Visit note: mountain rescue service

They fly and repair their own aircraft, and they want a folding heavy-lift quadcopter drone, battery driven, to search by day and night and to carry supplies to people they can't reach on foot. Across their stations and sister services I expect 120 a year.

What they need:
- 10 kg payload, hung from one point under the middle, with 240 mm free between that point and the ground.
- 40 minutes of hover without payload.
- Folded, it goes into a vehicle bay 1,200 x 1,200 mm and 500 mm high. Ready to fly, no more than 2.8 m over the blades, because clearings are small.
- Two people lift it: 26 kg at most with batteries, without payload.
- Unfolding and changing batteries by hand, without tools, and with no hand force over 100 N.
- Landings at 1 m/s with full payload, without lasting damage.
- Steady rain.
- An outside stop control that cuts every rotor without relying on software. One broken wire in it must not stop a rotor in flight.
- Their own day and thermal camera, on its gimbal: 600 g, 12 V, four M3 threads on a 30 mm square. It hangs 112 mm below its mounting face, and the picture must not shake.

They pay for their own repairs. Legs and blades break most, then arms, and a station mechanic must be able to change any of these with hand tools.

Price: we need a factory cost near 9,000 euros with batteries and without the camera. Tooling has to pay back within two years.

We have our own machine shop and assembly hall, and the usual outside firms for castings, sheet metal, mouldings, composites, printed parts, springs, rubber, electronics, heat treatment and plating.

---

**Lifting 10 kg out of a small clearing**

An estimate of 21 kg for an aircraft of this class falls 2.6 kg short of my parts, which add up to about 23.6 kg. The heavier figure stands in the specification, and I size on it: 33.6 kg loaded, 330 N, 82 N a rotor.

Large propellers save energy. Four of 30 inches sweep 1.82 m². Hovering at 23.6 kg takes 1.67 kW in theory, and about 2.7 kW at 62% overall efficiency. Forty minutes of that is 1.8 kWh. Four 44.4 V, 13 Ah packs hold 2.31 kWh, so 22% is left. With 24 inch propellers the power rises by 30/24 to 3.4 kW, and 97% of the energy is gone after 40 minutes. I take 30 inches and put the rotors 866 mm from the centre. With blade tips 381 mm out, that makes 2,494 mm overall.

Each propeller sits directly on an outrunner of 120 rpm/V, which gives 0.080 N m per ampere. Loaded hover needs about 3.2 N m of its rated 3.5. At 4,100 rpm I expect 147 N for 5.7 N m and 72 A, so full thrust is 588 N, 1.78 times the loaded weight. Two 6001 bearings carry each rotor. The upper one takes the lift, and a wave spring under the lower one preloads both with 65 N.

**Folding into 1,200 mm under a 500 mm roof**

An arm folded down needs 388 mm from hinge to rotor plus half a motor, 440 mm in all. With 119 mm of cover above the tubes that is 559 mm, which is too high. An arm folded up is worse. So the arms swing back level about upright pivots, with the hinge faces at 478 mm radius. The open latch levers stick out furthest, and the folded aircraft measures about 1,090 mm over them.

Batteries under the hub would be simple, but they take the load's place. With the tubes 330 mm up, a plate face 28 mm lower, a 98 mm box and a 34 mm bracket leave 170 mm. The missing 70 mm would raise the aircraft from 449 to 519 mm. One box under each inner arm avoids this and unloads the arm root in flight. The load bracket then has 268 mm beneath it.

Legs under the hub would spare the hinges, but the lower plate is only 324 mm across. Under the motors the feet stand 1,225 mm apart. I accept that every landing passes through the hinges.

**A hinge that must not rattle**

I estimate 440 N on a foot in a 1 m/s landing. That is 170 N m at the hinge and, less the battery's inertia, 290 N m at the root. The carbon tubes are 35 x 31 mm, with a section modulus of 1,619 mm³, so the root sees 180 MPa. Aluminium of the same size would hold, but adds about 0.7 kg, so I buy carbon.

A plain locking pin 48 mm from the pivot, with 0.05 mm of clearance, lets the rotor move 0.4 mm, and nothing is preloaded. I use an over-centre lever instead. It pulls the faces together through a link set to 2.5 kN, and locks 3.4 degrees past centre, where a sprung plunger snaps in. The fitter sets the link's length until closing takes 80 N at the tip, and takes up wear the same way. The faces touch only on pads at top and bottom. I estimate that both stay loaded up to 135 N m, against 57 at peak thrust. A 1 m/s landing goes beyond that: one pad unloads for a moment and the link rises to about 2.8 kN.

The hinge halves and lever are milled from 7075. The link is 42CrMo4, laser-cut, threaded and hardened. The 8 mm pin turns in bronze bushes under disc springs, whose friction of 3.6 N m keeps a folded arm where it is put.

**Hub, shells and the tooling limit**

Two laser-cut 6061 plates, 3 mm thick and 50 mm apart, hold the arms in milled clamps. The root moment makes 5.5 kN in each plate (290 N m over 53 mm). Two 5 mm dowels carry it, at 140 MPa in shear.

If I allow 40,000 euros for an injection mould for the cover, that is 167 euros on each of 240 aircraft. So dome and rim are vacuum-formed from 2 mm ASA and routed, which asks for draft and rounded corners. The battery tub is different: 480 a year, with bosses inside, so it is moulded in flame-rated PC. The metal parts are milled, turned, sawn or cut from sheet and need no dies, except the battery brackets, which share one simple extruded section.

**Batteries by hand, leads through a moving joint**

Each 2.75 kg box hangs on four shoulder studs in slotted brackets. I pull its plug, lift a plunger, slide the box 15 mm outward and lower it. The outer studs stand closer together than the inner ones, so it goes in one way round only. The cells have 7 mm to swell before their liner meets the roof's bosses.

Two 12 AWG leads and a signal lead run inside each arm. Folding draws out 38 mm of lead, and a shock cord pulls it back. The speed controller hangs on the pod's side wall with its sockets facing down, so the pod's floor comes off with no lead on it.

The power board gives each arm an 80 A fuse and electronic switches. Two normally closed loops from the stop button hold these on. Opening both cuts all four motor rails; opening one stops nothing.

The camera plate hangs on four rubber ball mounts of 1.5 N/mm. With about 0.7 kg on them it bounces at 15 Hz, well under the 43 Hz of a rotor in hover without payload (50 Hz x (58 N / 79 N)^0.5).

**Building and mending it**

Motors go on pods, pods on tubes, and the hinge and latch are set on the bench. The arms are lowered over pins in the lower clamps, capped, and covered by the upper plate. The avionics tray, dome, camera, propellers and batteries follow, with the packs connected last.

A leg is glued into its pod floor and changes with it, by four M3 screws. A blade hangs on one M5 bolt. An outer arm comes off at the hinge pin once its plugs are drawn, the leads' tie just past the hinge is cut and the latch link's lock nut is off, so that the link slides out of its trunnion. For an inner arm the dome, tray and upper plate have to come off first.

**Check against the brief**

- Payload: 10 kg up to 2,500 m in standard air, or 1,900 m at 20 °C, by calculation, to be tested. With the parachute asked for below, the loaded aircraft weighs up to 36 kg, and hover takes 3.4 N m (3.2 x 36/33.6) of the motors' rated 3.5, so their heat has to be measured. Room under the load point: met, 268 mm for the 240 needed.
- Hover: 40 minutes at sea level by calculation, to be tested. With the parachute it takes 3.1 kW (2.7 kW x (26/23.6)^1.5), and only 10% of the energy is left. At 0.78 of sea-level density that rises to 3.5 kW (3.1 kW / 0.78^0.5), which empties the packs in about 39 minutes, so up there the 40 minutes are missed, and at sea level too once age or cold takes a tenth of the capacity. The packs need more energy at the same mass, unless the service, still to be asked, limits the height, cold and pack age for which the 40 minutes count. With 10 kg aboard the rotors draw about 4.8 kW (4 x 27 A x 44.4 V), and 80% of the energy lasts only 23 minutes, or 21 with the parachute, and about 18 with it at 0.78 of sea-level density.
- Folded: met without the parachute, about 1,090 x 1,090 x 449 mm in a bay of 1,200 x 1,200 x 500. The parachute has to fit into the 51 mm above that, or come off by hand for transport. Over the blades: met, 2,494 mm of 2,800.
- Mass: about 23.6 kg as added up, 2.4 kg under the limit. The parachute may bring it to 26 kg, the limit itself, so the complete aircraft has to be weighed.
- No tools: met, with levers, plungers and plugs worked by hand. Hand force: 80 N of the 100 N limit at the latch as set; the battery plug's pull is to be tested.
- Landing: to be tested, with the parachute's weight aboard. The legs have no damping, and the link's M4 thread is highly stressed, at an estimated 675 MPa against about 850 MPa yield. Its fatigue from repeated closing has to be worked out before release; if it falls short, the link needs a thicker thread. If the landings leave damage, the legs need damping.
- Rain: to be tested. The dome has a gasket, the boxes drain below, and the motors have no seals of their own, so their bearings have to be ordered sealed and their windings and magnets coated.
- Stop control: to be tested; the two loops are laid out for it.
- Camera: the mounting fits, with four M3 screws on a 30 mm square and 12 V at 2 A; the picture is to be tested. For night searches position lights have to be added, which the model lacks so far.
- Repairs with hand tools: met, but after an arm change the latch has to be set to 80 N again.
- Volume: 120 a year suits these processes.
- Cost and tooling payback: not costed; parts, labour and tools have to be added up against the 9,000 euros and the two years. Formed shells, bought tubes, sheet plates and few dies serve it; the parachute adds to it.

Two weaknesses lie outside the targets. With four rotors, losing one means losing the aircraft, and up to 33.6 kg can then fall on the people it came to help. Before release it needs a parachute of at most 2.4 kg that fires by itself when a rotor fails and cuts the other three; below its opening height, which has to be tested, the aircraft must keep clear of people. So far I miss this need, as the model doesn't have the parachute: its place, the anchoring of its lines in the hub frame, their way clear of the rotors and the circuit that fires it have to be worked out. And at 5,000 m, where air has 0.6 of its sea-level density, full thrust falls to about 425 N even at the 4,500 rpm limit (588 N x 0.6 x (4,500/4,100)²), a thin margin over the 353 N that it weighs loaded and with its parachute. So I limit the payload by the air's density, and keep full thrust at 4,100 rpm at 1.3 times the weight with the parachute. That allows 10 kg down to 0.78 of sea-level density, about 2,500 m (588 N x 0.78 / 353 N), 6 kg down to 0.70, about 3,500 m (588 N x 0.70 / 314 N), and 1.5 kg down to 0.6. These heights are for standard air; at 20 °C the limit for 10 kg comes at about 1,900 m (0.794 of sea-level pressure x 288 K / 293 K = 0.78). The crew enters the load and the air temperature before take-off. The flight controller works out the density with its barometer, and lets the aircraft neither take off nor climb in thinner air than its load allows. Flight tests have to confirm these limits before release.

design.py (build123d, millimetres) builds the pieces and their assembly, and ends with product, the parts list, where each made piece names the folder of its shop programs. Its other words: bodies: what moves as one, the first standing still; joins: how the copies of a body hold; joints: a tree, each at 0 in the pose drawn; stops: copies that meet at the end of a range; loops: pins that close a linkage; followers: pushed along until they touch; cables: drawn only; order: each copy with the way it comes from, and how far; show: about six seconds of the product at work; carries: the load of its use; yearly: how many are made in a year; spec: the ratings, loads, sizes and flows of such a product; drives: what moves each axis; tools: tool points with their payload; balances: it walks, flies, swims or balances; tolerances: datums, sizes and fits that matter, by piece. Part 1 of 4:

FILE: design.py
"""Folding heavy-lift quadcopter, standing folded for transport."""
import functools
from math import acos, asin, atan2, cos, degrees, hypot, radians, sin, sqrt, tan

from build123d import *


# ---- Skeleton. Heights count from the tube axes; an arm's x runs outward, and it folds toward its -y.
AXIS_HEIGHT = 330
ARMS = range(4)
HINGE_R = 478
OUTER_REACH = 388
PIVOT_Y = -21
FOLD_MOST = 153
FOLDS = (138, 140, 149.5, 151)
CLAMP_ANGLES = (105, 96.5, 102.5, 90)
BLADE_FOLDS = ((80, -103.5), (91, -93.5), (89.5, -97), (92, -94.5))
BLADE_FOLD_MOST = 105
NOSE = -45

# ---- Fits and edges
PRESS, RUNNING, SPIGOT_PLAY, SPACER_PLAY, GLUE_GAP = 0.02, 0.05, 0.05, 0.1, 0.1
LEAD_IN, RING_EDGE = 0.5, 0.3

# ---- Tubes
TUBE_D, TUBE_BORE = 35, 31
SEAT_D = TUBE_D + RUNNING
SLEEVE_D = 39
TUBE_START = 84  # leaves room to draw the motor plug
CRUSH_D, CRUSH_WALL, CRUSH_LENGTH = 6, 1, 34.4
FITTED_HOLE = 4.1  # for the cross-bolts and the arm pin, which clock each joint within 0.6 degrees
DOWEL_D = 4
SPOT_D, SPOT_Z = 9, 18.8
CLEAR = {3: 3.4, 4: 4.5, 5: 5.5}

# ---- Hub frame
PLATE_T, PLATE_Z = 3, 25
PLATE_FACE = PLATE_Z + PLATE_T
LOWER_PLATE_R, UPPER_PLATE_R = 162, 155
OPENING, WINDOW_D, WINDOW_R = 136, 52, 120
# A 1 m/s landing at full weight puts 440 N on a foot and 290 N m on the root: 180 MPa in the tube, whose top and bottom are whole from the
# arm pin, where no moment is left, to the hinge. Two dowels take the 5.5 kN that this makes in each plate, at 140 MPa of shear.
CLAMP_LENGTH, CLAMP_W, CLAMP_GAP, CLAMP_WINDOW, CLAMP_CORNER = 69, 56, 1, (35, 36), 6.5
CLAMP_R = TUBE_START + CLAMP_LENGTH / 2
CLAMP_BOLTS_AT, CLAMP_BOLT_Z, CLAMP_BOLT_ROOM, CLAMP_THREAD = (49, 45), 14, 7.5, 12
CAP_SCREWS_AT, PLATE_THREAD, PLATE_HOLE = (CLAMP_BOLTS_AT[0], 30), 8.5, 10.6
ARM_PIN_X, ARM_PIN = -CLAMP_BOLTS_AT[0] / 2, 45
ARM_PIN_R = CLAMP_R + ARM_PIN_X
ROOT_DOWEL_D, ROOT_DOWEL, ROOT_DOWEL_Y = 5, 55, 23
STANDOFF_R, STANDOFF_ANGLES = 147, (30, 60)
GROMMET_AT, GROMMET_D, SMALL_GROMMET_D = (124, 45), 30, 16  # each passes its lead's plug

# ---- Dome and rim
SHELL_T = 2
FLANGE_Z = 0.8
DOME_FLANGE_R, RIM_FLANGE_R, FLANGE_SCREW_R = 184, 186, 178
FLANGE_SCREW_ANGLES = (15, 45, 75)
SHELL_R = 170
DOME_TOP, DOME_SPHERE, DOME_KNUCKLE = 116, 190, 10
BAND_TOP, BAND_DRAFT, STEP_DRAFT = 21, 28, 5  # a sloping band round the foot, and a steep step from it to the crown
RIB_RISE, RIB_TOP_W, RIB_ANGLE, RIB_FLANK, RIB_END, RIB_END_DRAFT, RIB_CORNER = 3, 16, -14, 50, 47, 18, 9
BLISTER_ANGLE, BLISTER_TILT, BLISTER_R, BLISTER_RISE, BLISTER_TAIL = -43, 50, 11, 5, (54, 17)
HOOD_R, HOOD_DRAFT = 20.5, 10
RIM_DRAFT, RIM_CORNER, RIM_LIP_R, RIM_TAB_R = 5, 3.5, 155, 7
RIM_DEPTH = PLATE_FACE + SHELL_T
FITTING_Z = -14
WHIP_ANGLES, STOP_ANGLE, PORT_ANGLE = (-155, -110), -131, -123
FITTING_D, FITTING_DEPTH, WHIP_THREAD, WHIP_STUD, WHIP_LENGTH = 12, 20, 6, 8, 140
# The sponge gasket is squeezed 33% by 40 N a screw. Screw and nut seat on a sleeve through both flanges, and not on the plastic.
GASKET_T, GASKET_RS, LIMITER_D, LIMITER_BORE, LIMITER_HOLE = 2.4, (172, 184), 4.5, 3.2, 4.8
FLANGE_FACE = FLANGE_Z + SHELL_T
SEAL_D, SEAL_LENGTH, SEAL_BITE = 38, 10, 0.4  # foam round each tube, squeezed 33% by the hoods

# ---- Arm hinge, from the middle of its end face
HINGE_LENGTH, COLLAR_LENGTH, OUTER_COLLAR_LENGTH, TUBE_STOP, CABLE_BORE = 71, 15, 21, 12, 25
CROSS_BOLT_X = 22
# The faces bear on two pads at top and bottom, near the pivot. There the link's 2.5 kN presses them with 6.8 kN, and the pin takes a landing.
FACE_PAD_YS, FACE_PAD_Z, FACE_RELIEF, HINGE_CORNER = (-12, -1), 14, 0.5, 3.2
CABLE_EDGE, GUIDE_BORE, GUIDE_PLAY, GUIDE_FLARE = 1, 22, 0.2, 3
KNUCKLE_R, KNUCKLE_H, KNUCKLE_FLANK, FLANK_OUT = 8, 19.8, 10, 6
PIVOT_D, BUSH_D, BUSH_LENGTH, BUSH_FLANGE_D, BUSH_FLANGE, BUSH_PRESS, FORK_PLAY = 8, 10, 8, 14, 1, 0.035, 0.4
BUSH_FACE = KNUCKLE_H / 2 + BUSH_FLANGE
FORK_ZS = (-BUSH_FACE, BUSH_FACE + FORK_PLAY)
# Two nested disc springs pull the pin's head down on the bushes with 2 kN: 3.6 N m of friction keeps a folded arm where it is put.
PIVOT_HEAD_D, PIVOT_PLAY, PIVOT_LENGTH, PIVOT_THREAD, PIVOT_PITCH, PIVOT_SLOT, PIVOT_NUT = 12, 0.04, 43, 12, 1.25, (2, 2), (13, 4)
PIVOT_SHANK_D = PIVOT_D - PIVOT_PLAY  # the journal and the crest of its M8-6g end, which has to pass the pressed bushes
DISC_SPRING, DISC_SPRINGS, DISC_CONE = (16, 8.2, 0.9), 2, 0.1  # DIN 2093 A 16
DISC_STACK = DISC_SPRINGS * DISC_SPRING[2] + DISC_CONE
FOLD_STOP = (FLANK_OUT / cos(radians(180 - FOLD_MOST)) + PIVOT_Y + SLEEVE_D / 2) / tan(radians(180 - FOLD_MOST))
EAR_LENGTH, EAR_OUT, EAR_H, EAR_FILLET, EAR_SCREW_OUT = 21, 26.5, 13, 3.5, 22.7
EAR_SCREW_XS, EAR_SPOT_D = (55.5, 66), 6
SLIT_W, SLIT_SAW_D, SLIT_SAW_OUT, SLIT_RUN = 1.5, 50, 39, 22

# ---- Over-centre latch: lever pin on the inner half, link pin on the outer half
LEVER_PIN, LINK_PIN = (-7, 26), (12, 27)
LEVER_ARM, LEVER_TAIL, LEVER_TIP, LEVER_H, LEVER_GAP = 71, 11, 92, 24, 15
LEVER_FRONT, LEVER_WEB, LEVER_BACK, LEVER_BOSS_R, LEVER_CHANNEL, LEVER_FILLET = 2, 7.5, 10, 5, 27, 4.2
# The trunnion turns under the link's full thrust, and its friction bends the link's thread: it runs on a PTFE film, and the latch pins are greased.
TRUNNION_D, TRUNNION_FLATS, TRUNNION_FLAT_H, TRUNNION_BOSS_R = 10, 8, 9, 7
TRUNNION_PLAY = 0.08  # half of it is taken up by the zinc and the film
NUT_ROOM_XS, NUT_ROOM_W = (61, 80.5), 12  # open at the back, for a socket on the lock nut
LUG_R, LUG_H = 5.5, 14.6
LINK_T, LINK_W, LINK_EYE_R, LINK_SLOT = 5, 3.5, 4.2, 5.4
LINK_EYE_D = 4.1  # the link is quenched and tempered to 32 HRC, and its eye has play for the quench and the zinc
LINK_SLOT_FLOOR = ((-1, 15.5), (9, 21.5), (30, 21.5))
# The link's M4 end is set by two nuts on the trunnion. At this length the faces just meet; the fitter sets it about 0.75 longer, until closing
# takes 80 N at the lever's tip, and takes wear up likewise. That puts 2.5 kN in the link, and both pads bear up to 135 N m (peak thrust: 57).
# A 1 m/s landing (170 N m) raises the link to 2.8 kN and the trunnion to 260 MPa; at 2 m/s (270 N m) they see 3.5 kN and 330 MPa, the pads
# 340 MPa and the hardened pivot pin 700 MPa, so that nothing sets.
LINK_LENGTH, LINK_TAIL, LINK_THREAD, LINK_NECK = 52, 8, 9, 11  # its thread and nuts lie in the lever
# Locked, the trunnion's boss rests on the sleeve, 3.4 degrees past centre.
LOCK_ANGLE = degrees(asin((sqrt((SLEEVE_D / 2) ** 2 - (NUT_ROOM_W / 2) ** 2) + TRUNNION_BOSS_R - LEVER_PIN[1]) / LEVER_ARM))
# Only there does the plunger under the lever, pushed back by a ramp on the lug, spring into its seat below the link pin.
CATCH_SEAT_D, CATCH_SEAT_DEPTH, CATCH_RAMP, CATCH_RAMP_ANGLE, CATCH_OUT = 3.5, 2.2, 1.5, 30, 2.2
CATCH_SEAT_RUN = 1  # the seat is a slot along the arm, as the link's thrust stretches the lever and bends the lugs together
LINK_PIN_LENGTH, LINK_PIN_Z, LEVER_PIN_LENGTH, LEVER_CHEEK = 12, CATCH_SEAT_DEPTH - LUG_H / 2, 24, (LEVER_H - LEVER_GAP) / 2
PLUNGER_THREAD, PLUNGER_PITCH, PLUNGER_PIN_D, PLUNGER_BODY, PLUNGER_KNOB = 6, 0.75, 3, (8, 7), (9, 4)

# ---- Battery box, from its middle: a tub with its roof up, closed below by a lid whose gap drains it
BOX_X, BOX_LENGTH, BOX_W, BOX_TOP, BOX_BOTTOM = 298, 215, 74, -21, -119
BOX_WALL, BOX_CORNER, BOX_DRAFT = 2, 4.5, 1
LID_T, LID_PLAY, LID_TAB_W, LID_TAB_RISE, LID_BEND_R, LID_Z = 2, 0.35, 26, 16, 2, -118
LID_SCREW_Y, LID_SCREW_Z, LID_NUT_HOLE = 7, -107, 4.2
PACK_SCREW_X, PACK_SCREW_ZS = -95, (-92, -105)
PACK_W, PACK_END, PACK_BLOCK, PACK_TOP = 68, -101, 10, -36
PAD, PAD_TONGUES, LINER, END_LINER = (100, 64, 18), (172, 26), (188, 64, 0.5), (76, 58, 0.5)  # the pad is squeezed 31%
PACK_Z = (LID_Z + LID_T + LINER[2], PACK_TOP)
PLUG_Z, PLUG_NOSE, PLUG_BODY, PLUG_BACK, PLUG_Y = -52, (8, 22, 12), (50, 26, 10), -131, 38
BRACKET_XS, BRACKET_LENGTH, BRACKET_FOOT_W, BRACKET_FOOT_TOP = (225.5, 364), 30, 60, -16
BRACKET_EAR_ANGLE, BRACKET_EAR_OUT, BRACKET_EAR_H, BRACKET_SLIT, BRACKET_BOLT_OUT = 45, 32, 9, 2, 26
# A dowel in a rib of each bracket enters a jig-drilled hole in the tube's side, and sets its place and its roll.
BRACKET_PIN_D, BRACKET_PIN, BRACKET_PIN_HOLE, BRACKET_RIB_W = 3, 6, 3.1, 6
BRACKET_RIB_OUT = TUBE_BORE / 2 + BRACKET_PIN
# Four studs in the roof slide into slots in the brackets' feet. The outer pair stands closer, so that the box goes in one way round only.
STUD_X, STUD_YS, STUD_SHOULDER_D, STUD_HEAD, STUD_THREAD = 6, (24, 20), 5.5, (8.5, 2.4), 5  # DIN 923 M4
SLIDE_PLAY, SLOT_W, SLOT_FLARE, SLIDE_TRAVEL = 0.3, 5.9, (3, 0.8), 15
SLOT_RELIEF = 2  # the inner slots run on, so that only the bracket with the plunger stops the box
BRACKET_FOOT_Z = BOX_TOP + SLIDE_PLAY
INSERT, INSERT_HOLE, ROOF_BOSS_WALL, ROOF_BOSS_FLOOR, ROOF_BOSS_ROOT = (5, 5), 6, 2, 1.5, 0.6
PACK_CATCH_AT, PACK_CATCH_OUT, ROOF_POCKET = (-8, 25), 3.5, (4, 4)  # a plunger in the outer bracket drops into the roof

# ---- Antenna posts
POST_X, POST_D, POST_TOP, POST_SPIGOT, POST_CAP, POST_DIMPLE_D = 275, 21, 86, (10, 6), 6, 5
POST_LEAD_GROOVE, POST_LEAD_HOLE = (2, 1.3), 5  # the lead runs under the saddle to the side of the tube
SADDLE_LENGTH, SADDLE_W, SADDLE_FLANGE, SADDLE_TOP, SADDLE_SCREWS = 23, 56, 8, 28, (11, 48)

# ---- Pod, from the rotor axis
POD_LENGTH, POD_W, POD_TOP, POD_BOTTOM, POD_WALL, POD_ROOF = 96, 48, 38, -20, 2.5, 5
POD_BACK_WALL, POD_ROOM_R = 6, 12
POD_SLEEVE, POD_BOLT_X, POD_EAR_XS, POD_EAR_LENGTH = 50, -62, (-92, -74), 12
POD_PORT, POD_VENT_D, ESC_SCREWS = (37, 12, 10), 4, ((-20, 5), (-4, 8), (20, 12))  # x, z; a vent faces each screw
POD_SLOT_SAW, POD_SLOT_OUT, POD_SLOT_Z = (20, 5), 4.5, -6
PHASE_HOLE_X, PHASE_HOLE_D = -33, 14
FLOOR_T, FLOOR_SCREWS, FLOOR_THREAD, FLOOR_DRAIN_X = 4, (88, 40), 8, 40
LEG_D, LEG_BORE, LEG_SOCKET_D, LEG_SOCKET_DEPTH = 18, 15, 23, 26
FOOT_D, FOOT_H, FOOT_SOLE = 28, 30, 6
# The speed controller is screwed to the pod's side wall, with its sockets facing down: the floor comes off without a lead on it.
ESC, ESC_X, ESC_TOP, ESC_BLOCK, ESC_SOCKET_Z = (60, 33, 14), 2, 28, (40, 22), 15
ESC_Y = POD_WALL - POD_W / 2
# Its plugs are slim enough to thread past the crush sleeves: diameter, length, pin, and places (x, y). Plus is a shrouded socket that goes
# over a pin in a well, and minus a pin, so that neither enters the other's place.
PLUS_PLUG, MINUS_PLUG, PLUG_PIN, WELL_PLAY = (8, 16, 5.5, ((4, 9),)), (8, 16, 5.5, ((4, -2),)), 9, 0.4
PHASE_PLUG, SIGNAL_PLUG = (5.5, 12, 3.5, ((-12, -3), (-12, 4), (-12, 11))), (6, 12, 4, ((17, 4),))

# ---- Motor
BASE_D, BASE_TOP, BASE_EDGE, BASE_WINDOW_RS, BASE_SPOKE = 100, 45, 1, (29, 47), 10
MOTOR_SPIGOT_D, MOTOR_SPIGOT_Z, MOTOR_SCREWS = 34, 35, 34
SPIGOT_SEAT_DEPTH = POD_TOP - MOTOR_SPIGOT_Z + SPACER_PLAY
BOSS_D, BOSS_TOP, BOSS_SHOULDER_D, BOSS_LIP_D, SHAFT_WAY_D = 36, 62, 40, 24, 20
BEARING_BORE, BEARING_D, BEARING_W = 12, 28, 8  # ISO 15 size 6001
# The upper bearing is pressed against the lip and takes the lift. The lower one floats, and a wave spring under it preloads both with 65 N.
BEARING_SPRING, BEARING_FLOAT, SPACER_LENGTH = (27.6, 21.3, 2), 0.015, 7
BEARING_ZS = tuple(MOTOR_SPIGOT_Z + BEARING_SPRING[2] + k * (BEARING_W + SPACER_LENGTH) for k in (0, 1))
STATOR_D, STATOR_Z, STATOR_H, MAGNET_Z, MAGNET_H = 94, 50, 12, 49, 14
BELL_D, BELL_BORE, BELL_Z, BELL_ROOF_Z, BELL_TOP, BELL_EDGE = 104, 101.5, 47, 67, 70, 3
BELL_SEAT_D, BELL_SEAT_Z, BELL_STOP_D = 40, 74, 96
SHAFT_HEAD_D, SHAFT_HEAD_H, SHAFT_END_Z = 16, 3, BEARING_ZS[0] + 0.5
SHAFT_HOLE, SHAFT_THREAD, SHAFT_PRESS = 17, 12, 0.035
SPACER_D, RETAINER_T = 16, 2.5

# ---- Propeller
BLADE_BOLT_R, CLAMP_END_R, CLAMP_MID_W = 33, 13, 32
HUB_T, ROOT_H, ROOT_R, BLADE_WASHER_T, BLADE_SLEEVE_D, CAP_T = 8, 10, 12, 1, 8, 6
FRICTION_CORD, FRICTION_GAP = 2, 1.6  # an O-ring under each root, squeezed 20%, sets its friction at about 0.2 N m
PILLAR_H = ROOT_H + 2 * BLADE_WASHER_T + FRICTION_GAP
CAP_Z = BELL_SEAT_Z + HUB_T + PILLAR_H
UNDER_CAP = ROOT_H / 2 + BLADE_WASHER_T
BLADE_Z = CAP_Z - UNDER_CAP
PROP_SCREWS, PILLAR_W, PILLAR_CORNER, NECK_W = (23, 15), 26, 2, 22
CAP_GROOVE, CAP_GROOVE_DEPTH, CAP_FLUTE, CAP_EDGE = (46, 8.4), 3, (3, 1), 1.5
BLADE_BOLT_HOLE = 5.1
# The neck meets the pillar's corner when the blade is folded right back.
PILLAR_LENGTH = 2 * (BLADE_BOLT_R + PILLAR_CORNER - (NECK_W / 2 + PILLAR_CORNER) / cos(radians(BLADE_FOLD_MOST - 90))
                     - (PILLAR_W / 2 - PILLAR_CORNER) * tan(radians(BLADE_FOLD_MOST - 90)))
# Sections from the blade bolt: x, leading y, trailing y, leading z, trailing z, thickness, camber, fullness (1 the neck, 0 an aerofoil)
BLADE_ROWS = (
    (3, 11, -11, 0, 0, 9, 0, 1), (10, 11, -11, 0, 0, 9, 0, 1), (17, 11, -11, 0, 0, 9, 0, 1),
    (28, 12, -16, 2, -3, 8, 0.3, 0.7), (42, 14, -25, 4, -8, 6.5, 1, 0.3), (58, 15, -35, 6, -12, 5, 2, 0),
    (78, 16, -44, 7, -14, 4.5, 2.5, 0), (105, 18, -50, 7, -14, 4.5, 3, 0), (140, 20, -48, 6.5, -12.5, 4.4, 3, 0),
    (185, 21, -36, 5.5, -7.5, 4, 2.5, 0), (230, 20, -27, 5, -4, 3.5, 2, 0), (275, 19, -21, 4, -3, 3, 1.5, 0),
    (305, 18, -18, 3.5, -2.5, 2.7, 1.2, 0), (322, 17, -17, 3, -2, 2.6, 1, 0), (332, 13, -17, -1, -5, 2.8, 0.8, 0),
    (341, 2, -18, -11, -13, 3.2, 0.4, 0), (348, -12, -19, -23, -24, 3, 0, 0))
BLADE_EDGE, CHORD_STEPS = 1, [0, 0.06, 0.2, 0.4, 0.6, 0.78, 0.92, 1]

# ---- Avionics, the board and radio on the arms' axes, the rest on axes that point to the nose
BOARD_SIDE, BOARD_T, BOARD_CORNER, BOARD_POST, BOARD_HOLE, BOARD_HOLE_D = 112, 2, 3, 8, (51, -20), 3.2
BOARD_Z = -PLATE_Z + BOARD_POST
BOARD_PAD = (50, 50, 9)  # a gap pad, squeezed 11%, leads the board's heat into the lower plate at 1.1 K/W
SOCKET_YS, SOCKET, SOCKET_PITCH, SOCKET_PLUG = (0, 40), (27, 21, 10), 10.9, 16  # AMASS XT90
SOCKET_PINS, SOCKET_PIN_HOLE = BOARD_SIDE / 2 - 24.6, 3.8
BOARD_HEADER, STOP_HEADER_XS = (46.5, 25), (51, 43.5)  # on each edge, in the arms' order: camera, radio, controller, the two stop loops
TRAY_R, TRAY_T, TRAY_POST, TRAY_POST_AT, TRAY_WAY_R, TRAY_WAY_D = 118, 2, 15, (100, -45), 60, 22
TRAY_Z = PLATE_FACE + TRAY_POST
TRAY_END_WAY_X, TRAY_SLOT_XS, TRAY_SLOT = 54, (78, 92), (56, 8)
# Hollow ball mounts: diameter, wall, end cap. The controller bounces on them at 18 Hz and the camera at 15; the rotors shake from 40 Hz up.
CONTROLLER_DAMPER, CAMERA_DAMPER, DAMPER_THREAD = (14, 0.5, 8), (18, 1.2, 10), 5
CONTROLLER, CONTROLLER_SCREWS = (70, 44, 22), (60, 34)
RADIO, RECEIVER, RECEIVER_Y, UNIT_SCREWS = (56, 68, 16), (56, 68, 12), 68, (46, 58)
# The radio lies on heat paste on the lower plate, whose underside is in the open air: its 10 W warm it by under 25 K, even at rest.
RADIO_AT = (-90, 67)
CAMERA_X, CAMERA_DAMPERS, CAMERA_SCREWS, CAMERA_TILT_DROP = 104, (48, 68), 30, 75
CAMERA_PLATE_XS, CAMERA_PLATE_W = (72, 200), 86
CAMERA_PLATE_Z = -PLATE_FACE - CAMERA_DAMPER[0] - PLATE_T
CARGO_W, CARGO_SPAN, CARGO_FOOT, CARGO_DROP, CARGO_T, CARGO_SCREWS, CARGO_EYE = 32, 64, 28, 34, 3, (100, 17), (26, 12)
CARGO_BEND_R = 4

UP = (Align.CENTER, Align.CENTER, Align.MIN)
DOWN = (Align.CENTER, Align.CENTER, Align.MAX)


def polar(r, angle):
    return r * cos(radians(angle)), r * sin(radians(angle))


def turned(point, angle):
    return polar(hypot(*point), degrees(atan2(point[1], point[0])) + angle)


def touching(point, centre, r, side):
    """Where a line from point touches the circle; side 1 leaves the circle on its left."""
    dx, dy = point[0] - centre[0], point[1] - centre[1]
    x, y = polar(r, degrees(atan2(dy, dx) + side * acos(r / hypot(dx, dy))))
    return centre[0] + x, centre[1] + y


def fourfold(*points):
    return [turned(p, 90 * i) for i in ARMS for p in points]


def corners(length, width, x=0, y=0):
    return [(x + a * length / 2, y + b * width / 2) for a in (-1, 1) for b in (-1, 1)]


CLAMP_BOLTS, CAP_SCREWS = fourfold(*corners(*CLAMP_BOLTS_AT, CLAMP_R)), fourfold(*corners(*CAP_SCREWS_AT, CLAMP_R))
ROOT_DOWELS = fourfold((CLAMP_R, -ROOT_DOWEL_Y), (CLAMP_R, ROOT_DOWEL_Y))
CATCH_AT = turned((LINK_PIN[0] - LEVER_PIN[0], LINK_PIN[1] - LEVER_PIN[1]), -LOCK_ANGLE)
STANDOFFS = fourfold(*[polar(STANDOFF_R, a) for a in STANDOFF_ANGLES])
FLANGE_SCREWS = fourfold(*[polar(FLANGE_SCREW_R, a) for a in FLANGE_SCREW_ANGLES])
CAMERA_DAMPER_POINTS = [turned(p, NOSE) for p in corners(*CAMERA_DAMPERS, CAMERA_X)]
CARGO_POINTS = [turned(p, NOSE + 90) for p in corners(*CARGO_SCREWS)]
TRAY_POSTS = fourfold(turned(TRAY_POST_AT, -NOSE))
RADIO_POINTS, RECEIVER_POINTS = corners(*UNIT_SCREWS, *RADIO_AT), corners(*UNIT_SCREWS, 0, RECEIVER_Y)


# ---------------------------------------------------------------- Hub
def make_lower_plate():
    with BuildPart() as plate:
        with BuildSketch():
            Circle(LOWER_PLATE_R)
            for points, d in ((CLAMP_BOLTS, CLEAR[4]), (STANDOFFS + RADIO_POINTS, CLEAR[3]), (fourfold(GROMMET_AT), GROMMET_D), (CARGO_POINTS, 5.4),
                              ([polar(CAMERA_X, NOSE)], SMALL_GROMMET_D), (fourfold(BOARD_HOLE) + CAMERA_DAMPER_POINTS, 3), (ROOT_DOWELS, ROOT_DOWEL_D + RUNNING)):
                with Locations(points):
                    Circle(d / 2, mode=Mode.SUBTRACT)
        extrude(amount=PLATE_T)
    return plate.part


def make_upper_plate():
    with BuildPart() as plate:
        with BuildSketch():
            Circle(UPPER_PLATE_R)
            RectangleRounded(OPENING, OPENING, 30, mode=Mode.SUBTRACT)
            for points, d in ((CAP_SCREWS, CLEAR[4]), (ROOT_DOWELS, ROOT_DOWEL_D + RUNNING), (STANDOFFS, CLEAR[3]), (fourfold(polar(WINDOW_R, 45)), WINDOW_D),
                              (fourfold(TRAY_POST_AT), 3)):
                with Locations(points):
                    Circle(d / 2, mode=Mode.SUBTRACT)
        extrude(amount=PLATE_T)
    return plate.part


def clamp_half():
    """Half a tube clamp, with its plate face up: two saddles, joined by two rails."""
    with BuildPart() as half:
        with BuildSketch(Plane.XY.offset(CLAMP_GAP / 2)):
            Rectangle(CLAMP_LENGTH, CLAMP_W)
            RectangleRounded(*CLAMP_WINDOW, CLAMP_CORNER, mode=Mode.SUBTRACT)
        extrude(amount=PLATE_Z - CLAMP_GAP / 2)
        Cylinder(TUBE_D / 2, CLAMP_LENGTH, rotation=(0, 90, 0), mode=Mode.SUBTRACT)
    return half.part


def make_tube_clamp():
    half = clamp_half()
    with BuildPart() as clamp:  # dowelled and screwed to the lower plate; the cap's bolts enter from the other side
        add(half)
        with Locations([(x, y, PLATE_Z) for x, y in corners(*CLAMP_BOLTS_AT)]):
            Hole(3.3 / 2)
            Hole(2, depth=PLATE_THREAD)
        with Locations([(x, y, CLAMP_GAP / 2) for x, y in corners(*CLAMP_BOLTS_AT)]):
            Cylinder(2, CLAMP_THREAD, align=UP, mode=Mode.SUBTRACT)
        for points, d in (([(ARM_PIN_X, 0)], DOWEL_D), ([(0, -ROOT_DOWEL_Y), (0, ROOT_DOWEL_Y)], ROOT_DOWEL_D)):
            with Locations([(x, y, PLATE_Z) for x, y in points]):
                CounterSinkHole((d - PRESS) / 2, d / 2 + RING_EDGE, counter_sink_angle=90)
    return clamp.part


def make_clamp_cap():
    half = clamp_half()
    with BuildPart() as cap:
        add(half)
        with Locations([(x, y, PLATE_Z) for x, y in corners(*CLAMP_BOLTS_AT)]):
            CounterBoreHole(CLEAR[4] / 2, CLAMP_BOLT_ROOM / 2, PLATE_Z - CLAMP_BOLT_Z)
        with Locations([(x, y, PLATE_Z) for x, y in corners(*CAP_SCREWS_AT)]):
            Hole(3.3 / 2, depth=PLATE_HOLE)
            Hole(2, depth=PLATE_THREAD)
        with Locations((ARM_PIN_X, 0, PLATE_Z)):
            Hole(FITTED_HOLE / 2)
        with Locations([Pos(0, s * ROOT_DOWEL_Y, CLAMP_GAP / 2) * Rot(180, 0, 0) for s in (-1, 1)]):
            CounterSinkHole((ROOT_DOWEL_D + RUNNING) / 2, ROOT_DOWEL_D / 2 + RING_EDGE, counter_sink_angle=90)
    return cap.part


def hoods(inset, side):
    """Four flared half-round hoods over the tubes; side 1 above them, -1 below."""
    r = HOOD_R - inset
    y, z = polar(r, HOOD_DRAFT)
    foot = y + (z + 5) * tan(radians(HOOD_DRAFT))
    with BuildPart() as hood:
        with BuildSketch(Plane.YZ.offset(SHELL_R - 25)):
            with BuildLine():
                ThreePointArc((y, side * z), (0, side * r), (-y, side * z))
                Polyline((-y, side * z), (-foot, -5 * side), (foot, -5 * side), (y, side * z))
            make_face()
        extrude(amount=70)
    return [hood.part.rotate(Axis.Z, 90 * i) for i in ARMS]


def dome_ribs(inset):
    """Three crossing ribs under a raised copy of the crown, rounded where they meet."""
    r, centre = DOME_SPHERE - inset, DOME_TOP + RIB_RISE - DOME_SPHERE
    half, flare = RIB_TOP_W / 2 - inset * tan(radians(45 - RIB_FLANK / 2)), tan(radians(RIB_FLANK))
    with BuildPart() as bar:
        with BuildSketch(Plane.YZ):
            Polygon((-half + 3 * flare, r + 3), (-half - 6 * flare, r - 6), (half + 6 * flare, r - 6), (half - 3 * flare, r + 3), align=None)
        revolve(axis=Axis.Y, revolution_arc=112)
    bars = [Pos(0, 0, centre) * Rot(0, 0, RIB_ANGLE + 60 * k) * Rot(0, -56, 0) * bar.part for k in range(3)]
    reach, corner = RIB_TOP_W / 2 + RIB_CORNER - 0.4, RIB_CORNER + RIB_TOP_W / 2 - half
    with BuildPart() as web:
        with BuildSketch(Plane.XY.offset(centre + r - 15)):
            RegularPolygon(reach * sqrt(3), 6, major_radius=False, rotation=RIB_ANGLE + 30)
        extrude(amount=16)
        with Locations([Pos(0, 0, centre) * Rot(0, 0, RIB_ANGLE + 30 + 60 * k) * Rot(0, degrees(asin(2 * reach / r)), 0) * Pos(0, 0, r - 6.5) for k in range(6)]):
            Cone(corner - 6.5 * flare, corner + 5 * flare, 11.5, align=UP, mode=Mode.SUBTRACT)
    with BuildPart() as ribs:
        with BuildSketch(Plane.XZ):
            with BuildLine():
                end = Vector(*polar(r, 90 - RIB_END + inset / 8)) + Vector(0, centre)
                foot = end + Vector(*polar(12, RIB_END_DRAFT - 90))
                under = (foot - Vector(0, centre)).length
                RadiusArc((0, centre + r), end, r)
                Line(end, foot)
                RadiusArc((0, centre + under), foot, under)
                Line((0, centre + under), (0, centre + r))
            make_face()
        revolve(axis=Axis.Z)
        add(ribs.part.cut(bars[0]).cut(bars[1]).cut(bars[2]).cut(web.part), mode=Mode.SUBTRACT)
    return ribs.part


@functools.cache
def dome_form(inset):
    """The dome as a solid on a base: its outside at inset 0, the forming tool at inset SHELL_T."""
    r, centre, flange = DOME_SPHERE - inset, DOME_TOP - DOME_SPHERE, FLANGE_Z + SHELL_T - inset
    band = lambda z: SHELL_R - inset / cos(radians(BAND_DRAFT)) - (z - FLANGE_Z - SHELL_T) * tan(radians(BAND_DRAFT))
    step = BAND_TOP - inset * sin(radians(BAND_DRAFT + STEP_DRAFT) / 2)
    with BuildPart() as form:
        with BuildSketch(Plane.XZ) as profile:
            Polygon((0, step), (band(step), step), (band(step) - 100 * tan(radians(STEP_DRAFT)), step + 100), (0, step + 100), align=None)
            with Locations((0, centre)):
                Circle(r, mode=Mode.INTERSECT)
            Polygon((0, -10), (220, -10), (220, flange), (band(flange), flange), (band(step), step), (0, step), align=None)
            fillet(profile.vertices().filter_by_position(Axis.Y, step + 1, 60), DOME_KNUCKLE - inset)
            for z in (flange, step):
                fillet(profile.vertices().filter_by_position(Axis.Y, z - 0.1, z + 0.1).filter_by_position(Axis.X, 1, 200), 2 + inset)
        revolve(axis=Axis.Z)
        add(dome_ribs(inset))
        with Locations(Pos(0, 0, centre) * Rot(0, 0, BLISTER_ANGLE) * Rot(0, BLISTER_TILT, 0) * Pos(0, 0, DOME_SPHERE + BLISTER_RISE - BLISTER_R)):
            with Locations(Rot(0, 90 + BLISTER_TAIL[1], 0)):  # a blister marks the nose; its tail runs down into the band
                Sphere(BLISTER_R - inset)
                Cylinder(BLISTER_R - inset, BLISTER_TAIL[0], align=UP)
        add(hoods(inset, 1))
    return form.part


def make_dome():
    with BuildPart() as dome:
        add(dome_form(0))
        add(dome_form(SHELL_T), mode=Mode.SUBTRACT)
        Cylinder(DOME_FLANGE_R, 300, rotation=(0, 0, 45), mode=Mode.INTERSECT)
        with Locations(FLANGE_SCREWS):
            Cylinder(LIMITER_HOLE / 2, 20, mode=Mode.SUBTRACT)
    return dome.part


def rim_wall(z, inset=0):
    return SHELL_R - inset / cos(radians(RIM_DRAFT)) + (z + FLANGE_Z + SHELL_T) * tan(radians(RIM_DRAFT))


def on_rim(angle, inset=0):
    """A place on the rim's wall, z pointing out of it and x down it."""
    return Rot(0, 0, angle) * Pos(rim_wall(FITTING_Z), 0, FITTING_Z) * Rot(0, 90 + RIM_DRAFT, 0) * Pos(0, 0, -inset)


RIM_HOLES = [(WHIP_ANGLES[0], WHIP_THREAD + 0.5), (WHIP_ANGLES[1], WHIP_THREAD + 0.5), (STOP_ANGLE, FITTING_D + 0.5), (PORT_ANGLE, FITTING_D + 0.5)]


@functools.cache
def rim_form(inset):
    flange, floor = -FLANGE_Z - SHELL_T + inset, -RIM_DEPTH + inset
    with BuildPart() as form:
        with BuildSketch(Plane.XZ) as profile:
            Polygon((0, floor), (rim_wall(floor, inset), floor), (rim_wall(flange, inset), flange), (220, flange), (220, 10), (0, 10), align=None)
            wall = profile.vertices().filter_by_position(Axis.X, 100, 200).sort_by(Axis.Y)
            fillet(wall[0], RIM_CORNER + 0.5 - inset)
            fillet(wall[1], 2 + inset)
        revolve(axis=Axis.Z)
        add(hoods(inset, -1))
    return form.part


def rim_opening():
    with BuildSketch() as opening:
        Circle(RIM_LIP_R)
        with Locations([Rot(0, 0, degrees(atan2(y, x))) * Pos(STANDOFF_R + 10, 0) for x, y in STANDOFFS]):
            SlotCenterToCenter(20, 2 * RIM_TAB_R, mode=Mode.SUBTRACT)
        fillet([v for v in opening.vertices() if abs(hypot(v.X, v.Y) - RIM_LIP_R) < 0.01 and abs(v.Y) > 1], 4.5)
    return opening.sketch


def make_rim():
    opening = rim_opening()
    with BuildPart() as rim:
        add(rim_form(0))
        add(rim_form(SHELL_T), mode=Mode.SUBTRACT)
        Cylinder(RIM_FLANGE_R, 300, rotation=(0, 0, 45), mode=Mode.INTERSECT)
        extrude(opening, amount=-40, mode=Mode.SUBTRACT)
        for points, d in ((FLANGE_SCREWS, LIMITER_HOLE), (STANDOFFS, CLEAR[3])):
            with Locations(points):
                Cylinder(d / 2, 80, mode=Mode.SUBTRACT)
        for angle, d in RIM_HOLES:
            with Locations(on_rim(angle)):
                Cylinder(d / 2, 10, mode=Mode.SUBTRACT)
    return rim.part


def make_dome_gasket():
    with BuildPart() as gasket:
        with BuildSketch():
            Circle(GASKET_RS[1])
            Circle(GASKET_RS[0], mode=Mode.SUBTRACT)
            with Locations((SEAL_D / 2 - SEAL_BITE, SEAL_D / 2 - SEAL_BITE)):
                Rectangle(200, 200, align=Align.MIN, mode=Mode.INTERSECT)
            with Locations(FLANGE_SCREWS[:len(FLANGE_SCREW_ANGLES)]):
                Circle(LIMITER_D / 2, mode=Mode.SUBTRACT)
        extrude(amount=GASKET_T)
    return gasket.part


def make_tray():
    with BuildPart() as tray:
        with BuildSketch():
            Circle(TRAY_R)
            ways = fourfold(polar(TRAY_WAY_R, 45)) + [(-TRAY_END_WAY_X, 0), (TRAY_END_WAY_X, 0)]
            for points, d in ((ways, TRAY_WAY_D), (TRAY_POSTS + RECEIVER_POINTS + corners(*CONTROLLER_SCREWS), CLEAR[3])):
                with Locations(points):
                    Circle(d / 2, mode=Mode.SUBTRACT)
            with Locations([(s * x, 0) for s in (-1, 1) for x in TRAY_SLOT_XS]):
                SlotOverall(*TRAY_SLOT, rotation=90, mode=Mode.SUBTRACT)
        extrude(amount=TRAY_T)
    return tray.part


def make_power_board():
    with BuildPart() as board:
        with BuildSketch():
            RectangleRounded(BOARD_SIDE, BOARD_SIDE, BOARD_CORNER)
            with Locations(fourfold(BOARD_HOLE)):
                Circle(BOARD_HOLE_D / 2, mode=Mode.SUBTRACT)
            with Locations(fourfold(*[(SOCKET_PINS, y + s * SOCKET_PITCH / 2) for y in SOCKET_YS for s in (-1, 1)])):
                Circle(SOCKET_PIN_HOLE / 2, mode=Mode.SUBTRACT)
        extrude(amount=BOARD_T)
    return board.part


def make_camera_plate():
    with BuildPart() as plate:
        with BuildSketch():
            with Locations((sum(CAMERA_PLATE_XS) / 2, 0)):
                RectangleRounded(CAMERA_PLATE_XS[1] - CAMERA_PLATE_XS[0], CAMERA_PLATE_W, 7)
            with Locations(corners(*CAMERA_DAMPERS, CAMERA_X) + corners(CAMERA_SCREWS, CAMERA_SCREWS, CAMERA_X)):
                Circle(CLEAR[3] / 2, mode=Mode.SUBTRACT)
            with Locations((CAMERA_X, 0)):
                Circle(7, mode=Mode.SUBTRACT)
        extrude(amount=PLATE_T)
    return plate.part


def make_cargo_bracket():
    with BuildPart() as bracket:
        with BuildSketch(Plane.XZ) as section:
            inside, outside, end = CARGO_SPAN / 2 - CARGO_T, CARGO_SPAN / 2, CARGO_SPAN / 2 + CARGO_FOOT
            half = [(inside, CARGO_T - CARGO_DROP), (inside, 0), (end, 0), (end, -CARGO_T), (outside, -CARGO_T), (outside, -CARGO_DROP)]
            Polygon(*half[::-1], *[(-x, z) for x, z in half], align=None)
            for k, radius in ((0, CARGO_BEND_R), (4, CARGO_BEND_R), (1, CARGO_BEND_R + CARGO_T), (5, CARGO_BEND_R + CARGO_T)):
                fillet([v for v in section.vertices() if hypot(abs(v.X) - half[k][0], v.Y - half[k][1]) < 0.01], radius)
        extrude(amount=CARGO_W / 2, both=True)
        with BuildSketch():
            SlotOverall(*CARGO_EYE)
            with Locations(corners(*CARGO_SCREWS)):
                Circle(CLEAR[4] / 2)
        extrude(amount=-CARGO_DROP, mode=Mode.SUBTRACT)
    return bracket.part


# ---------------------------------------------------------------- Arm hinge
def eared_section(angle):
    """A sleeve with its clamp ear, which points at that angle."""
    with BuildSketch() as section:
        Circle(SLEEVE_D / 2)
        Rectangle(EAR_OUT, EAR_H, align=(Align.MIN, Align.CENTER))
        fillet([v for v in section.vertices() if 0 < v.X < EAR_OUT - 1 and abs(v.Y) > 1], EAR_FILLET)
    return section.sketch.rotate(Axis.Z, angle)


def hinge_sleeve(way):
    """What both halves share: the slit sleeve that runs from the end face along way * x."""
    ear = eared_section(180)
    with BuildPart() as sleeve:
        with BuildSketch(Plane.YZ):
            Circle(SLEEVE_D / 2)
        extrude(amount=way * HINGE_LENGTH)
        with BuildSketch(Plane.YZ.offset(way * HINGE_LENGTH)):
            add(ear)
        extrude(amount=-way * EAR_LENGTH)
    return sleeve.part


def hinge_cuts(way):
    """Bores, slit, cross-bolt hole and clamp screw holes of a hinge half."""
    with BuildPart() as cuts:
        with BuildSketch(Plane.YZ.offset(-way)):
            Circle(CABLE_BORE / 2)
        extrude(amount=way * HINGE_LENGTH)
        with BuildSketch(Plane.YZ.offset(way * TUBE_STOP)):
            Circle(SEAT_D / 2)
        extrude(amount=way * HINGE_LENGTH)
        with BuildSketch(Plane.YZ.offset(way * (HINGE_LENGTH - LEAD_IN))):
            Circle(SEAT_D / 2)
        extrude(amount=way * 2 * LEAD_IN, taper=-45)
        with BuildSketch():
            with Locations((way * HINGE_LENGTH, -SLIT_SAW_OUT)):
                SlotCenterToCenter(2 * SLIT_RUN, SLIT_SAW_D)
        extrude(amount=SLIT_W / 2, both=True)
        with Locations((way * CROSS_BOLT_X, 0)):
            Cylinder(FITTED_HOLE / 2, 50)
        with Locations(Pos(way * CROSS_BOLT_X, 0, SPOT_Z), Pos(way * CROSS_BOLT_X, 0, -SPOT_Z - 5)):
            Cylinder(SPOT_D / 2, 5, align=UP)
        with Locations([(way * x, -EAR_SCREW_OUT) for x in EAR_SCREW_XS]):
            Cylinder(CLEAR[3] / 2, 10, align=UP)
            Cylinder(1.5, 10, align=DOWN)
        with Locations([(way * x, -EAR_SCREW_OUT, EAR_H / 2) for x in EAR_SCREW_XS]):
            Cylinder(EAR_SPOT_D / 2, 15, align=UP)
    return cuts.part


def make_inner_hinge():
    sleeve, cuts, r = hinge_sleeve(-1), hinge_cuts(-1), SLEEVE_D / 2
    with BuildPart() as half:
        add(sleeve)
        with BuildSketch():  # collar and knuckle
            Polygon((0, 0), (-COLLAR_LENGTH, 0), (-COLLAR_LENGTH, -r - 3), (-COLLAR_LENGTH + 6, PIVOT_Y - KNUCKLE_R), (0, PIVOT_Y - KNUCKLE_R), align=None)
            with Locations((0, PIVOT_Y)):
                Circle(KNUCKLE_R)
        extrude(amount=r, both=True)
        with BuildSketch(Plane.XY.offset(FORK_ZS[0])):  # fork; the edge of its floor stops the folded arm
            Polygon((10, 0), (-FOLD_STOP, 0), (-FOLD_STOP, -r), (-20, -r), (-20, -40), (10, -40), align=None)
        extrude(amount=FORK_ZS[1] - FORK_ZS[0], mode=Mode.SUBTRACT)
        with BuildSketch():  # lug for the lever
            with Locations(LEVER_PIN):
                Circle(LUG_R)
            back, front = (-COLLAR_LENGTH, r + 2.5), (0, r)
            Polygon((-COLLAR_LENGTH, 15), (0, 15), front, touching(front, LEVER_PIN, LUG_R, 1), touching(back, LEVER_PIN, LUG_R, -1), back, align=None)
        extrude(amount=LUG_H / 2, both=True)
        with BuildSketch(Plane.YZ):  # relief of the end face, which leaves the two pads
            with Locations((FACE_PAD_YS[0], 0)):
                RectangleRounded(SLEEVE_D, 2 * FACE_PAD_Z, HINGE_CORNER, align=(Align.MIN, Align.CENTER))
            with Locations((FACE_PAD_YS[1], 0)):
                Rectangle(SLEEVE_D, 2 * SLEEVE_D, align=(Align.MIN, Align.CENTER))
        extrude(amount=-FACE_RELIEF, mode=Mode.SUBTRACT)
        add(cuts, mode=Mode.SUBTRACT)
        with Locations((0, PIVOT_Y)):
            Cylinder(PIVOT_D / 2, 50, mode=Mode.SUBTRACT)
            Cylinder(PIVOT_HEAD_D / 2, 25, align=UP, mode=Mode.SUBTRACT)
        with Locations(LEVER_PIN):
            Cylinder((DOWEL_D + RUNNING) / 2, 50, mode=Mode.SUBTRACT)
    return half.part


def make_outer_hinge():
    sleeve, cuts, r = hinge_sleeve(1), hinge_cuts(1), SLEEVE_D / 2
    with BuildPart() as half:
        add(sleeve)
        with BuildSketch() as knuckle:  # its flank is the stop of the folded arm
            flank = PIVOT_Y - FLANK_OUT
            Polygon((0, -15), (0, flank), (KNUCKLE_FLANK, flank), (OUTER_COLLAR_LENGTH, -r - 1), (OUTER_COLLAR_LENGTH, -15), align=None)
            with Locations((0, PIVOT_Y)):
                Circle(KNUCKLE_R)
            fillet([v for v in knuckle.vertices() if abs(v.Y - flank) < 0.01 and 0 < v.X < KNUCKLE_R], HINGE_CORNER)
        extrude(amount=KNUCKLE_H / 2, both=True)
        with BuildSketch(Plane.XY.offset(KNUCKLE_H / 2), Plane.XY.offset(-KNUCKLE_H / 2 - 15)):  # room for the fork's ears
            with Locations((0, PIVOT_Y)):
                Circle(KNUCKLE_R + 0.5)
                Rectangle(20, 2 * KNUCKLE_R + 1, rotation=FOLD_MOST - 180, align=(Align.MIN, Align.CENTER))
        extrude(amount=15, mode=Mode.SUBTRACT)
        with BuildSketch():  # lug for the link
            with Locations(LINK_PIN):
                Circle(LUG_R)
            front, back = (0, r), (OUTER_COLLAR_LENGTH, r + 1)
            Polygon((0, 15), (OUTER_COLLAR_LENGTH, 15), back, touching(back, LINK_PIN, LUG_R, 1), touching(front, LINK_PIN, LUG_R, -1), front, align=None)
        extrude(amount=LUG_H / 2, both=True)
        with BuildSketch():
            Polygon(*LINK_SLOT_FLOOR, (30, 40), (-1, 40), align=None)
        extrude(amount=LINK_SLOT / 2, both=True, mode=Mode.SUBTRACT)
        add(cuts, mode=Mode.SUBTRACT)
        with Locations([(0, PIVOT_Y, s * KNUCKLE_H / 2) for s in (-1, 1)]):
            Cylinder(BUSH_D / 2, KNUCKLE_H, mode=Mode.SUBTRACT)
        for side in (Plane.XY, Plane.XY.reverse()):  # lead-ins for the bushes
            with Locations((0, PIVOT_Y)), Locations(side.offset(KNUCKLE_H / 2)):
                Cone(BUSH_D / 2, BUSH_D / 2 + LEAD_IN, LEAD_IN, align=DOWN, mode=Mode.SUBTRACT)
        with BuildSketch(Plane.XY.offset(LINK_PIN_Z)):  # seat for the catch
            with Locations((LINK_PIN[0] + CATCH_SEAT_RUN / 2, LINK_PIN[1])):
                SlotCenterToCenter(CATCH_SEAT_RUN, CATCH_SEAT_D)
        extrude(amount=-CATCH_SEAT_DEPTH, mode=Mode.SUBTRACT)
        with Locations((*LINK_PIN, LINK_PIN_Z)):
            Cylinder((DOWEL_D - PRESS) / 2, 25, align=UP, mode=Mode.SUBTRACT)
        with BuildSketch(Plane.YZ):  # ramp for the catch
            top, run = LINK_PIN[1] + LUG_R, CATCH_RAMP / tan(radians(CATCH_RAMP_ANGLE))
            Polygon((top - run, -LUG_H / 2), (top + run, -LUG_H / 2), (top + run, 2 * CATCH_RAMP - LUG_H / 2), align=None)
        extrude(amount=OUTER_COLLAR_LENGTH, mode=Mode.SUBTRACT)
    return half.part


def make_hinge_pin():
    with BuildPart() as pin:
        with BuildSketch(Plane.XZ):
            r, head, top, end = PIVOT_SHANK_D / 2, (PIVOT_HEAD_D - PIVOT_PLAY) / 2, SLEEVE_D / 2 - BUSH_FACE, -PIVOT_LENGTH
            Polygon((0, end), (r - 0.7, end), (r, end + 0.7), (r, 0), (head - RING_EDGE, 0), (head, RING_EDGE), (head, top - LEAD_IN),
                    (head - LEAD_IN, top), (0, top), align=None)
        revolve(axis=Axis.Z)
        with Locations((0, 0, top)):
            Box(PIVOT_HEAD_D, *PIVOT_SLOT, align=DOWN, mode=Mode.SUBTRACT)
    return pin.part


def make_hinge_bush():
    with BuildPart() as bush:
        with BuildSketch(Plane.XZ):
            bore, seat, flange = PIVOT_D / 2, (BUSH_D + BUSH_PRESS) / 2, BUSH_FLANGE_D / 2
            Polygon((bore, -BUSH_LENGTH), (seat - RING_EDGE, -BUSH_LENGTH), (seat, RING_EDGE - BUSH_LENGTH), (seat, 0), (flange, 0), (flange, BUSH_FLANGE - LEAD_IN),
                    (flange - LEAD_IN, BUSH_FLANGE), (bore + LEAD_IN, BUSH_FLANGE), (bore, BUSH_FLANGE - LEAD_IN), align=None)
        revolve(axis=Axis.Z)
    return bush.part


GUIDE_NOSE, GUIDE_COLLAR = TUBE_STOP - LEAD_IN, CROSS_BOLT_X - CRUSH_D / 2 - TUBE_STOP - GUIDE_PLAY

def make_lead_guide():
    with BuildPart() as guide:  # lines a hinge half's bore, so that the leads slide on no metal; its collar lies in the tube's end
        with BuildSketch(Plane.XZ):
            bore, nose, collar = GUIDE_BORE / 2, (CABLE_BORE - GUIDE_PLAY) / 2, (TUBE_BORE - GUIDE_PLAY) / 2
            with BuildLine():
                mouth = RadiusArc((bore, GUIDE_NOSE - CABLE_EDGE), (bore + CABLE_EDGE, GUIDE_NOSE), CABLE_EDGE)
                Polyline(mouth @ 1, (nose, GUIDE_NOSE), (nose, 0), (collar, 0), (collar, LEAD_IN - GUIDE_COLLAR), (collar - LEAD_IN, -GUIDE_COLLAR),
                         (bore + GUIDE_FLARE, -GUIDE_COLLAR), (bore, GUIDE_FLARE - GUIDE_COLLAR), mouth @ 0)
            make_face()
        revolve(axis=Axis.Z)
    return guide.part


def make_latch_lever():
    with BuildPart() as lever:
        with BuildSketch() as plan:
            tail, neck = (-LEVER_TAIL, LEVER_WEB), (LEVER_ARM + 10, LEVER_WEB)
            Polygon((-LEVER_TAIL, LEVER_BACK), tail, touching(tail, (0, 0), LEVER_BOSS_R, 1), (0, 0), (0, LEVER_FRONT), (LEVER_ARM, LEVER_FRONT), (LEVER_ARM, 0),
                    touching(neck, (LEVER_ARM, 0), TRUNNION_BOSS_R, -1), neck, (LEVER_TIP, LEVER_WEB), (LEVER_TIP, LEVER_BACK), align=None)
            with Locations((0, 0), CATCH_AT):
                Circle(LEVER_BOSS_R)
            with Locations((LEVER_ARM, 0)):
                Circle(TRUNNION_BOSS_R)
            fillet([v for v in plan.vertices() if abs(v.Y - LEVER_FRONT) < 0.01 or hypot(v.X - neck[0], v.Y - neck[1]) < 0.01], LEVER_FILLET)
            fillet(plan.vertices().group_by(Axis.X)[-1], 1)
            for point, d in (((0, 0), DOWEL_D - PRESS), (CATCH_AT, PLUNGER_THREAD - PLUNGER_PITCH), ((LEVER_ARM, 0), TRUNNION_D)):
                with Locations(point):
                    Circle(d / 2, mode=Mode.SUBTRACT)
        extrude(amount=LEVER_H / 2, both=True)
        with Locations(CATCH_AT):
            Cylinder(PLUNGER_THREAD / 2, LEVER_H, align=DOWN, mode=Mode.SUBTRACT)
        with BuildSketch(Plane.XZ.offset(-LEVER_WEB)):  # channel over the lugs, slot for the link
            RectangleRounded(2 * LEVER_CHANNEL, LEVER_GAP, 3)
            Rectangle(2 * LEVER_ARM, LINK_SLOT)
        extrude(amount=15, mode=Mode.SUBTRACT)
        with BuildSketch(Plane.XZ):  # room for the link's nuts
            with Locations((sum(NUT_ROOM_XS) / 2, 0)):
                RectangleRounded(NUT_ROOM_XS[1] - NUT_ROOM_XS[0], NUT_ROOM_W, 2.5)
        extrude(amount=15, both=True, mode=Mode.SUBTRACT)
    return lever.part


def link_blank():
    """The link in the flat, from the trunnion's centre; its end is wide enough to be turned round."""
    with BuildSketch() as plan:
        Rectangle(LINK_LENGTH, LINK_W, align=(Align.MIN, Align.CENTER))
        with Locations((LINK_LENGTH, 0)):
            Circle(LINK_EYE_R)
        fillet([v for v in plan.vertices() if abs(abs(v.Y) - LINK_W / 2) < 0.01 and v.X > 1], 3)
        Polygon((-LINK_TAIL - 1, -LINK_T / 2), (LINK_NECK, -LINK_T / 2), (LINK_NECK + 3, -LINK_W / 2), (LINK_NECK + 3, LINK_W / 2), (LINK_NECK, LINK_T / 2), (-LINK_TAIL - 1, LINK_T / 2), align=None)
    return plan.sketch


def make_latch_link():
    blank = link_blank()
    with BuildPart() as link:
        extrude(blank, amount=LINK_T / 2, both=True)
        with BuildSketch():  # the end is turned down for M4
            Polygon((-LINK_TAIL - 2, 0), (-LINK_TAIL, 0), (-LINK_TAIL, 1.5), (0.5 - LINK_TAIL, 2), (LINK_NECK - 1, 2), (LINK_NECK + 1, 4), (-LINK_TAIL - 2, 4), align=None)
        revolve(axis=Axis.X, mode=Mode.SUBTRACT)
        with Locations((LINK_LENGTH, 0)):
            Cylinder(LINK_EYE_D / 2, LINK_T, mode=Mode.SUBTRACT)
    return link.part


def make_latch_trunnion():
    with BuildPart() as trunnion:
        Cylinder((TRUNNION_D - TRUNNION_PLAY) / 2, LEVER_H)
        chamfer(trunnion.edges().filter_by(GeomType.CIRCLE), LEAD_IN)
        with Locations([(s * (TRUNNION_FLATS + TRUNNION_D) / 2, 0) for s in (-1, 1)]):
            Box(TRUNNION_D, TRUNNION_D, TRUNNION_FLAT_H, mode=Mode.SUBTRACT)
        Cylinder(FITTED_HOLE / 2, TRUNNION_D, rotation=(0, 90, 0), mode=Mode.SUBTRACT)
    return trunnion.part


def latch_angles(fold):
    """The lever's and the link's angles at that fold."""
    x, y = turned((LINK_PIN[0], LINK_PIN[1] - PIVOT_Y), -fold)
    dx, dy = x - LEVER_PIN[0], y + PIVOT_Y - LEVER_PIN[1]
    span = hypot(dx, dy)
    lever = degrees(atan2(dy, dx) + acos((LEVER_ARM ** 2 + span ** 2 - LINK_LENGTH ** 2) / (2 * LEVER_ARM * span)))
    bx, by = polar(LEVER_ARM, lever)
    return lever, degrees(atan2(dy - by, dx - bx))


def ring(outside, inside, length, edge=0.0):
    with BuildPart() as part:
        Cylinder(outside / 2, length, align=UP)
        if edge:
            chamfer(part.edges().filter_by(GeomType.CIRCLE), edge)
        Cylinder(inside / 2, length, align=UP, mode=Mode.SUBTRACT)
    return part.part


def make_crush_sleeve():
    return ring(CRUSH_D, FITTED_HOLE, CRUSH_LENGTH)


# ---------------------------------------------------------------- Battery box and antenna post
def tub_side(z):
    """How far the drafted wall has spread at that height."""
    return (BOX_TOP - z) * tan(radians(BOX_DRAFT))


STUDS = [(x + STUD_X - BOX_X, s * y) for x, y in zip(BRACKET_XS, STUD_YS) for s in (-1, 1)]
ROOF_POCKET_AT = (BRACKET_XS[1] + PACK_CATCH_AT[0] - BOX_X, PACK_CATCH_AT[1])
# Blind holes in the roof, each in a boss: places, diameter, depth
ROOF_HOLES = ((STUDS, INSERT[0], INSERT_HOLE), ([ROOF_POCKET_AT], *ROOF_POCKET))


def tub_form(inset):
    with BuildPart() as form:
        with BuildSketch(Plane.XY.offset(BOX_BOTTOM)):
            spread = tub_side(BOX_BOTTOM) - inset
            RectangleRounded(BOX_LENGTH + 2 * spread, BOX_W + 2 * spread, BOX_CORNER + 0.5 - inset)
        extrude(amount=BOX_TOP - BOX_BOTTOM - inset, taper=BOX_DRAFT)
        fillet(form.edges().group_by(Axis.Z)[-1], BOX_CORNER - 1.5 - inset)
    return form.part


def tub_outside():
    form = tub_form(0)
    with BuildPart() as outside:
        add(form)
        for points, d, depth in ROOF_HOLES:
            with Locations([(x, y, BOX_TOP) for x, y in points]):
                Hole(d / 2, depth=depth)
    return outside.part


def tub_room():
    form = tub_form(BOX_WALL)
    with BuildPart() as room:
        add(form)
        for points, d, depth in ROOF_HOLES:
            with BuildSketch(Plane.XY.offset(BOX_TOP - depth - ROOF_BOSS_FLOOR)):
                with Locations(points):
                    Circle(d / 2 + ROOF_BOSS_WALL)
            extrude(amount=depth + ROOF_BOSS_FLOOR, taper=-BOX_DRAFT, mode=Mode.SUBTRACT)
        fillet([ring.edge() for ring in room.faces().sort_by(Axis.Z)[-1].inner_wires()], ROOF_BOSS_ROOT)
    return room.part


def plug_window(length=5):
    """The plug's opening in the side wall, drafted toward the outside."""
    with BuildPart() as window:
        with BuildSketch(Plane.XZ.offset(BOX_WALL + 0.5 - BOX_W / 2)):
            with Locations((PACK_SCREW_X, PLUG_Z)):
                RectangleRounded(PLUG_NOSE[0] + 1, PLUG_NOSE[1] + 1, 2.5)
        extrude(amount=-length, taper=-3)
    return window.part


def make_battery_tub():
    outside, room, window = tub_outside(), tub_room(), plug_window()
    with BuildPart() as tub:
        add(outside)
        add([room, window], mode=Mode.SUBTRACT)
        with Locations([(0, s * LID_SCREW_Y, LID_SCREW_Z) for s in (-1, 1)]):
            Cylinder(CLEAR[3] / 2, 2 * BOX_LENGTH, rotation=(0, 90, 0), mode=Mode.SUBTRACT)
        with Locations([(PACK_SCREW_X, -BOX_W / 2, z) for z in PACK_SCREW_ZS]):
            Cylinder(CLEAR[3] / 2, 10, rotation=(90, 0, 0), mode=Mode.SUBTRACT)
    return tub.part


LID_LENGTH, LID_W = (round(size + 2 * (tub_side(LID_Z) - BOX_WALL - LID_PLAY), 1) for size in (BOX_LENGTH, BOX_W))


def lid_deck():
    """The flat of the lid, notched beside each tab's bend."""
    with BuildSketch() as deck:
        RectangleRounded(LID_LENGTH, LID_W, 3)
        with Locations((-LID_LENGTH / 2, 0), (LID_LENGTH / 2, 0)):
            Rectangle(2 * (LID_BEND_R + LID_T), LID_TAB_W + 2 * LID_T, mode=Mode.SUBTRACT)
        with Locations(corners(LID_LENGTH, LID_TAB_W + LID_T)):
            SlotCenterToCenter(2 * (LID_BEND_R + LID_T + 1), LID_T, mode=Mode.SUBTRACT)
    return deck.sketch


def make_battery_lid():
    deck, outer = lid_deck(), LID_BEND_R + LID_T
    with BuildPart() as lid:
        extrude(deck, amount=LID_T)
        with BuildSketch(Plane.XZ):
            with Locations((LID_LENGTH / 2 - outer, outer)):
                Circle(outer)
                Circle(LID_BEND_R, mode=Mode.SUBTRACT)
                Rectangle(outer, outer, align=(Align.MIN, Align.MAX), mode=Mode.INTERSECT)
            with Locations((LID_LENGTH / 2, outer)):
                Rectangle(LID_T, LID_TAB_RISE - outer, align=(Align.MAX, Align.MIN))
            mirror(about=Plane.YZ)
        extrude(amount=LID_TAB_W / 2, both=True)
        with Locations([(0, s * LID_SCREW_Y, LID_SCREW_Z - LID_Z) for s in (-1, 1)]):
            Cylinder(LID_NUT_HOLE / 2, 2 * BOX_LENGTH, rotation=(0, 90, 0), mode=Mode.SUBTRACT)
    return lid.part


def make_pack_pad():
    with BuildPart() as pad:
        with BuildSketch() as plan:  # its tongues run between the roof's bosses
            Rectangle(*PAD[:2])
            Rectangle(*PAD_TONGUES)
            fillet(plan.vertices(), 4)
        extrude(amount=PAD[2])
    return pad.part
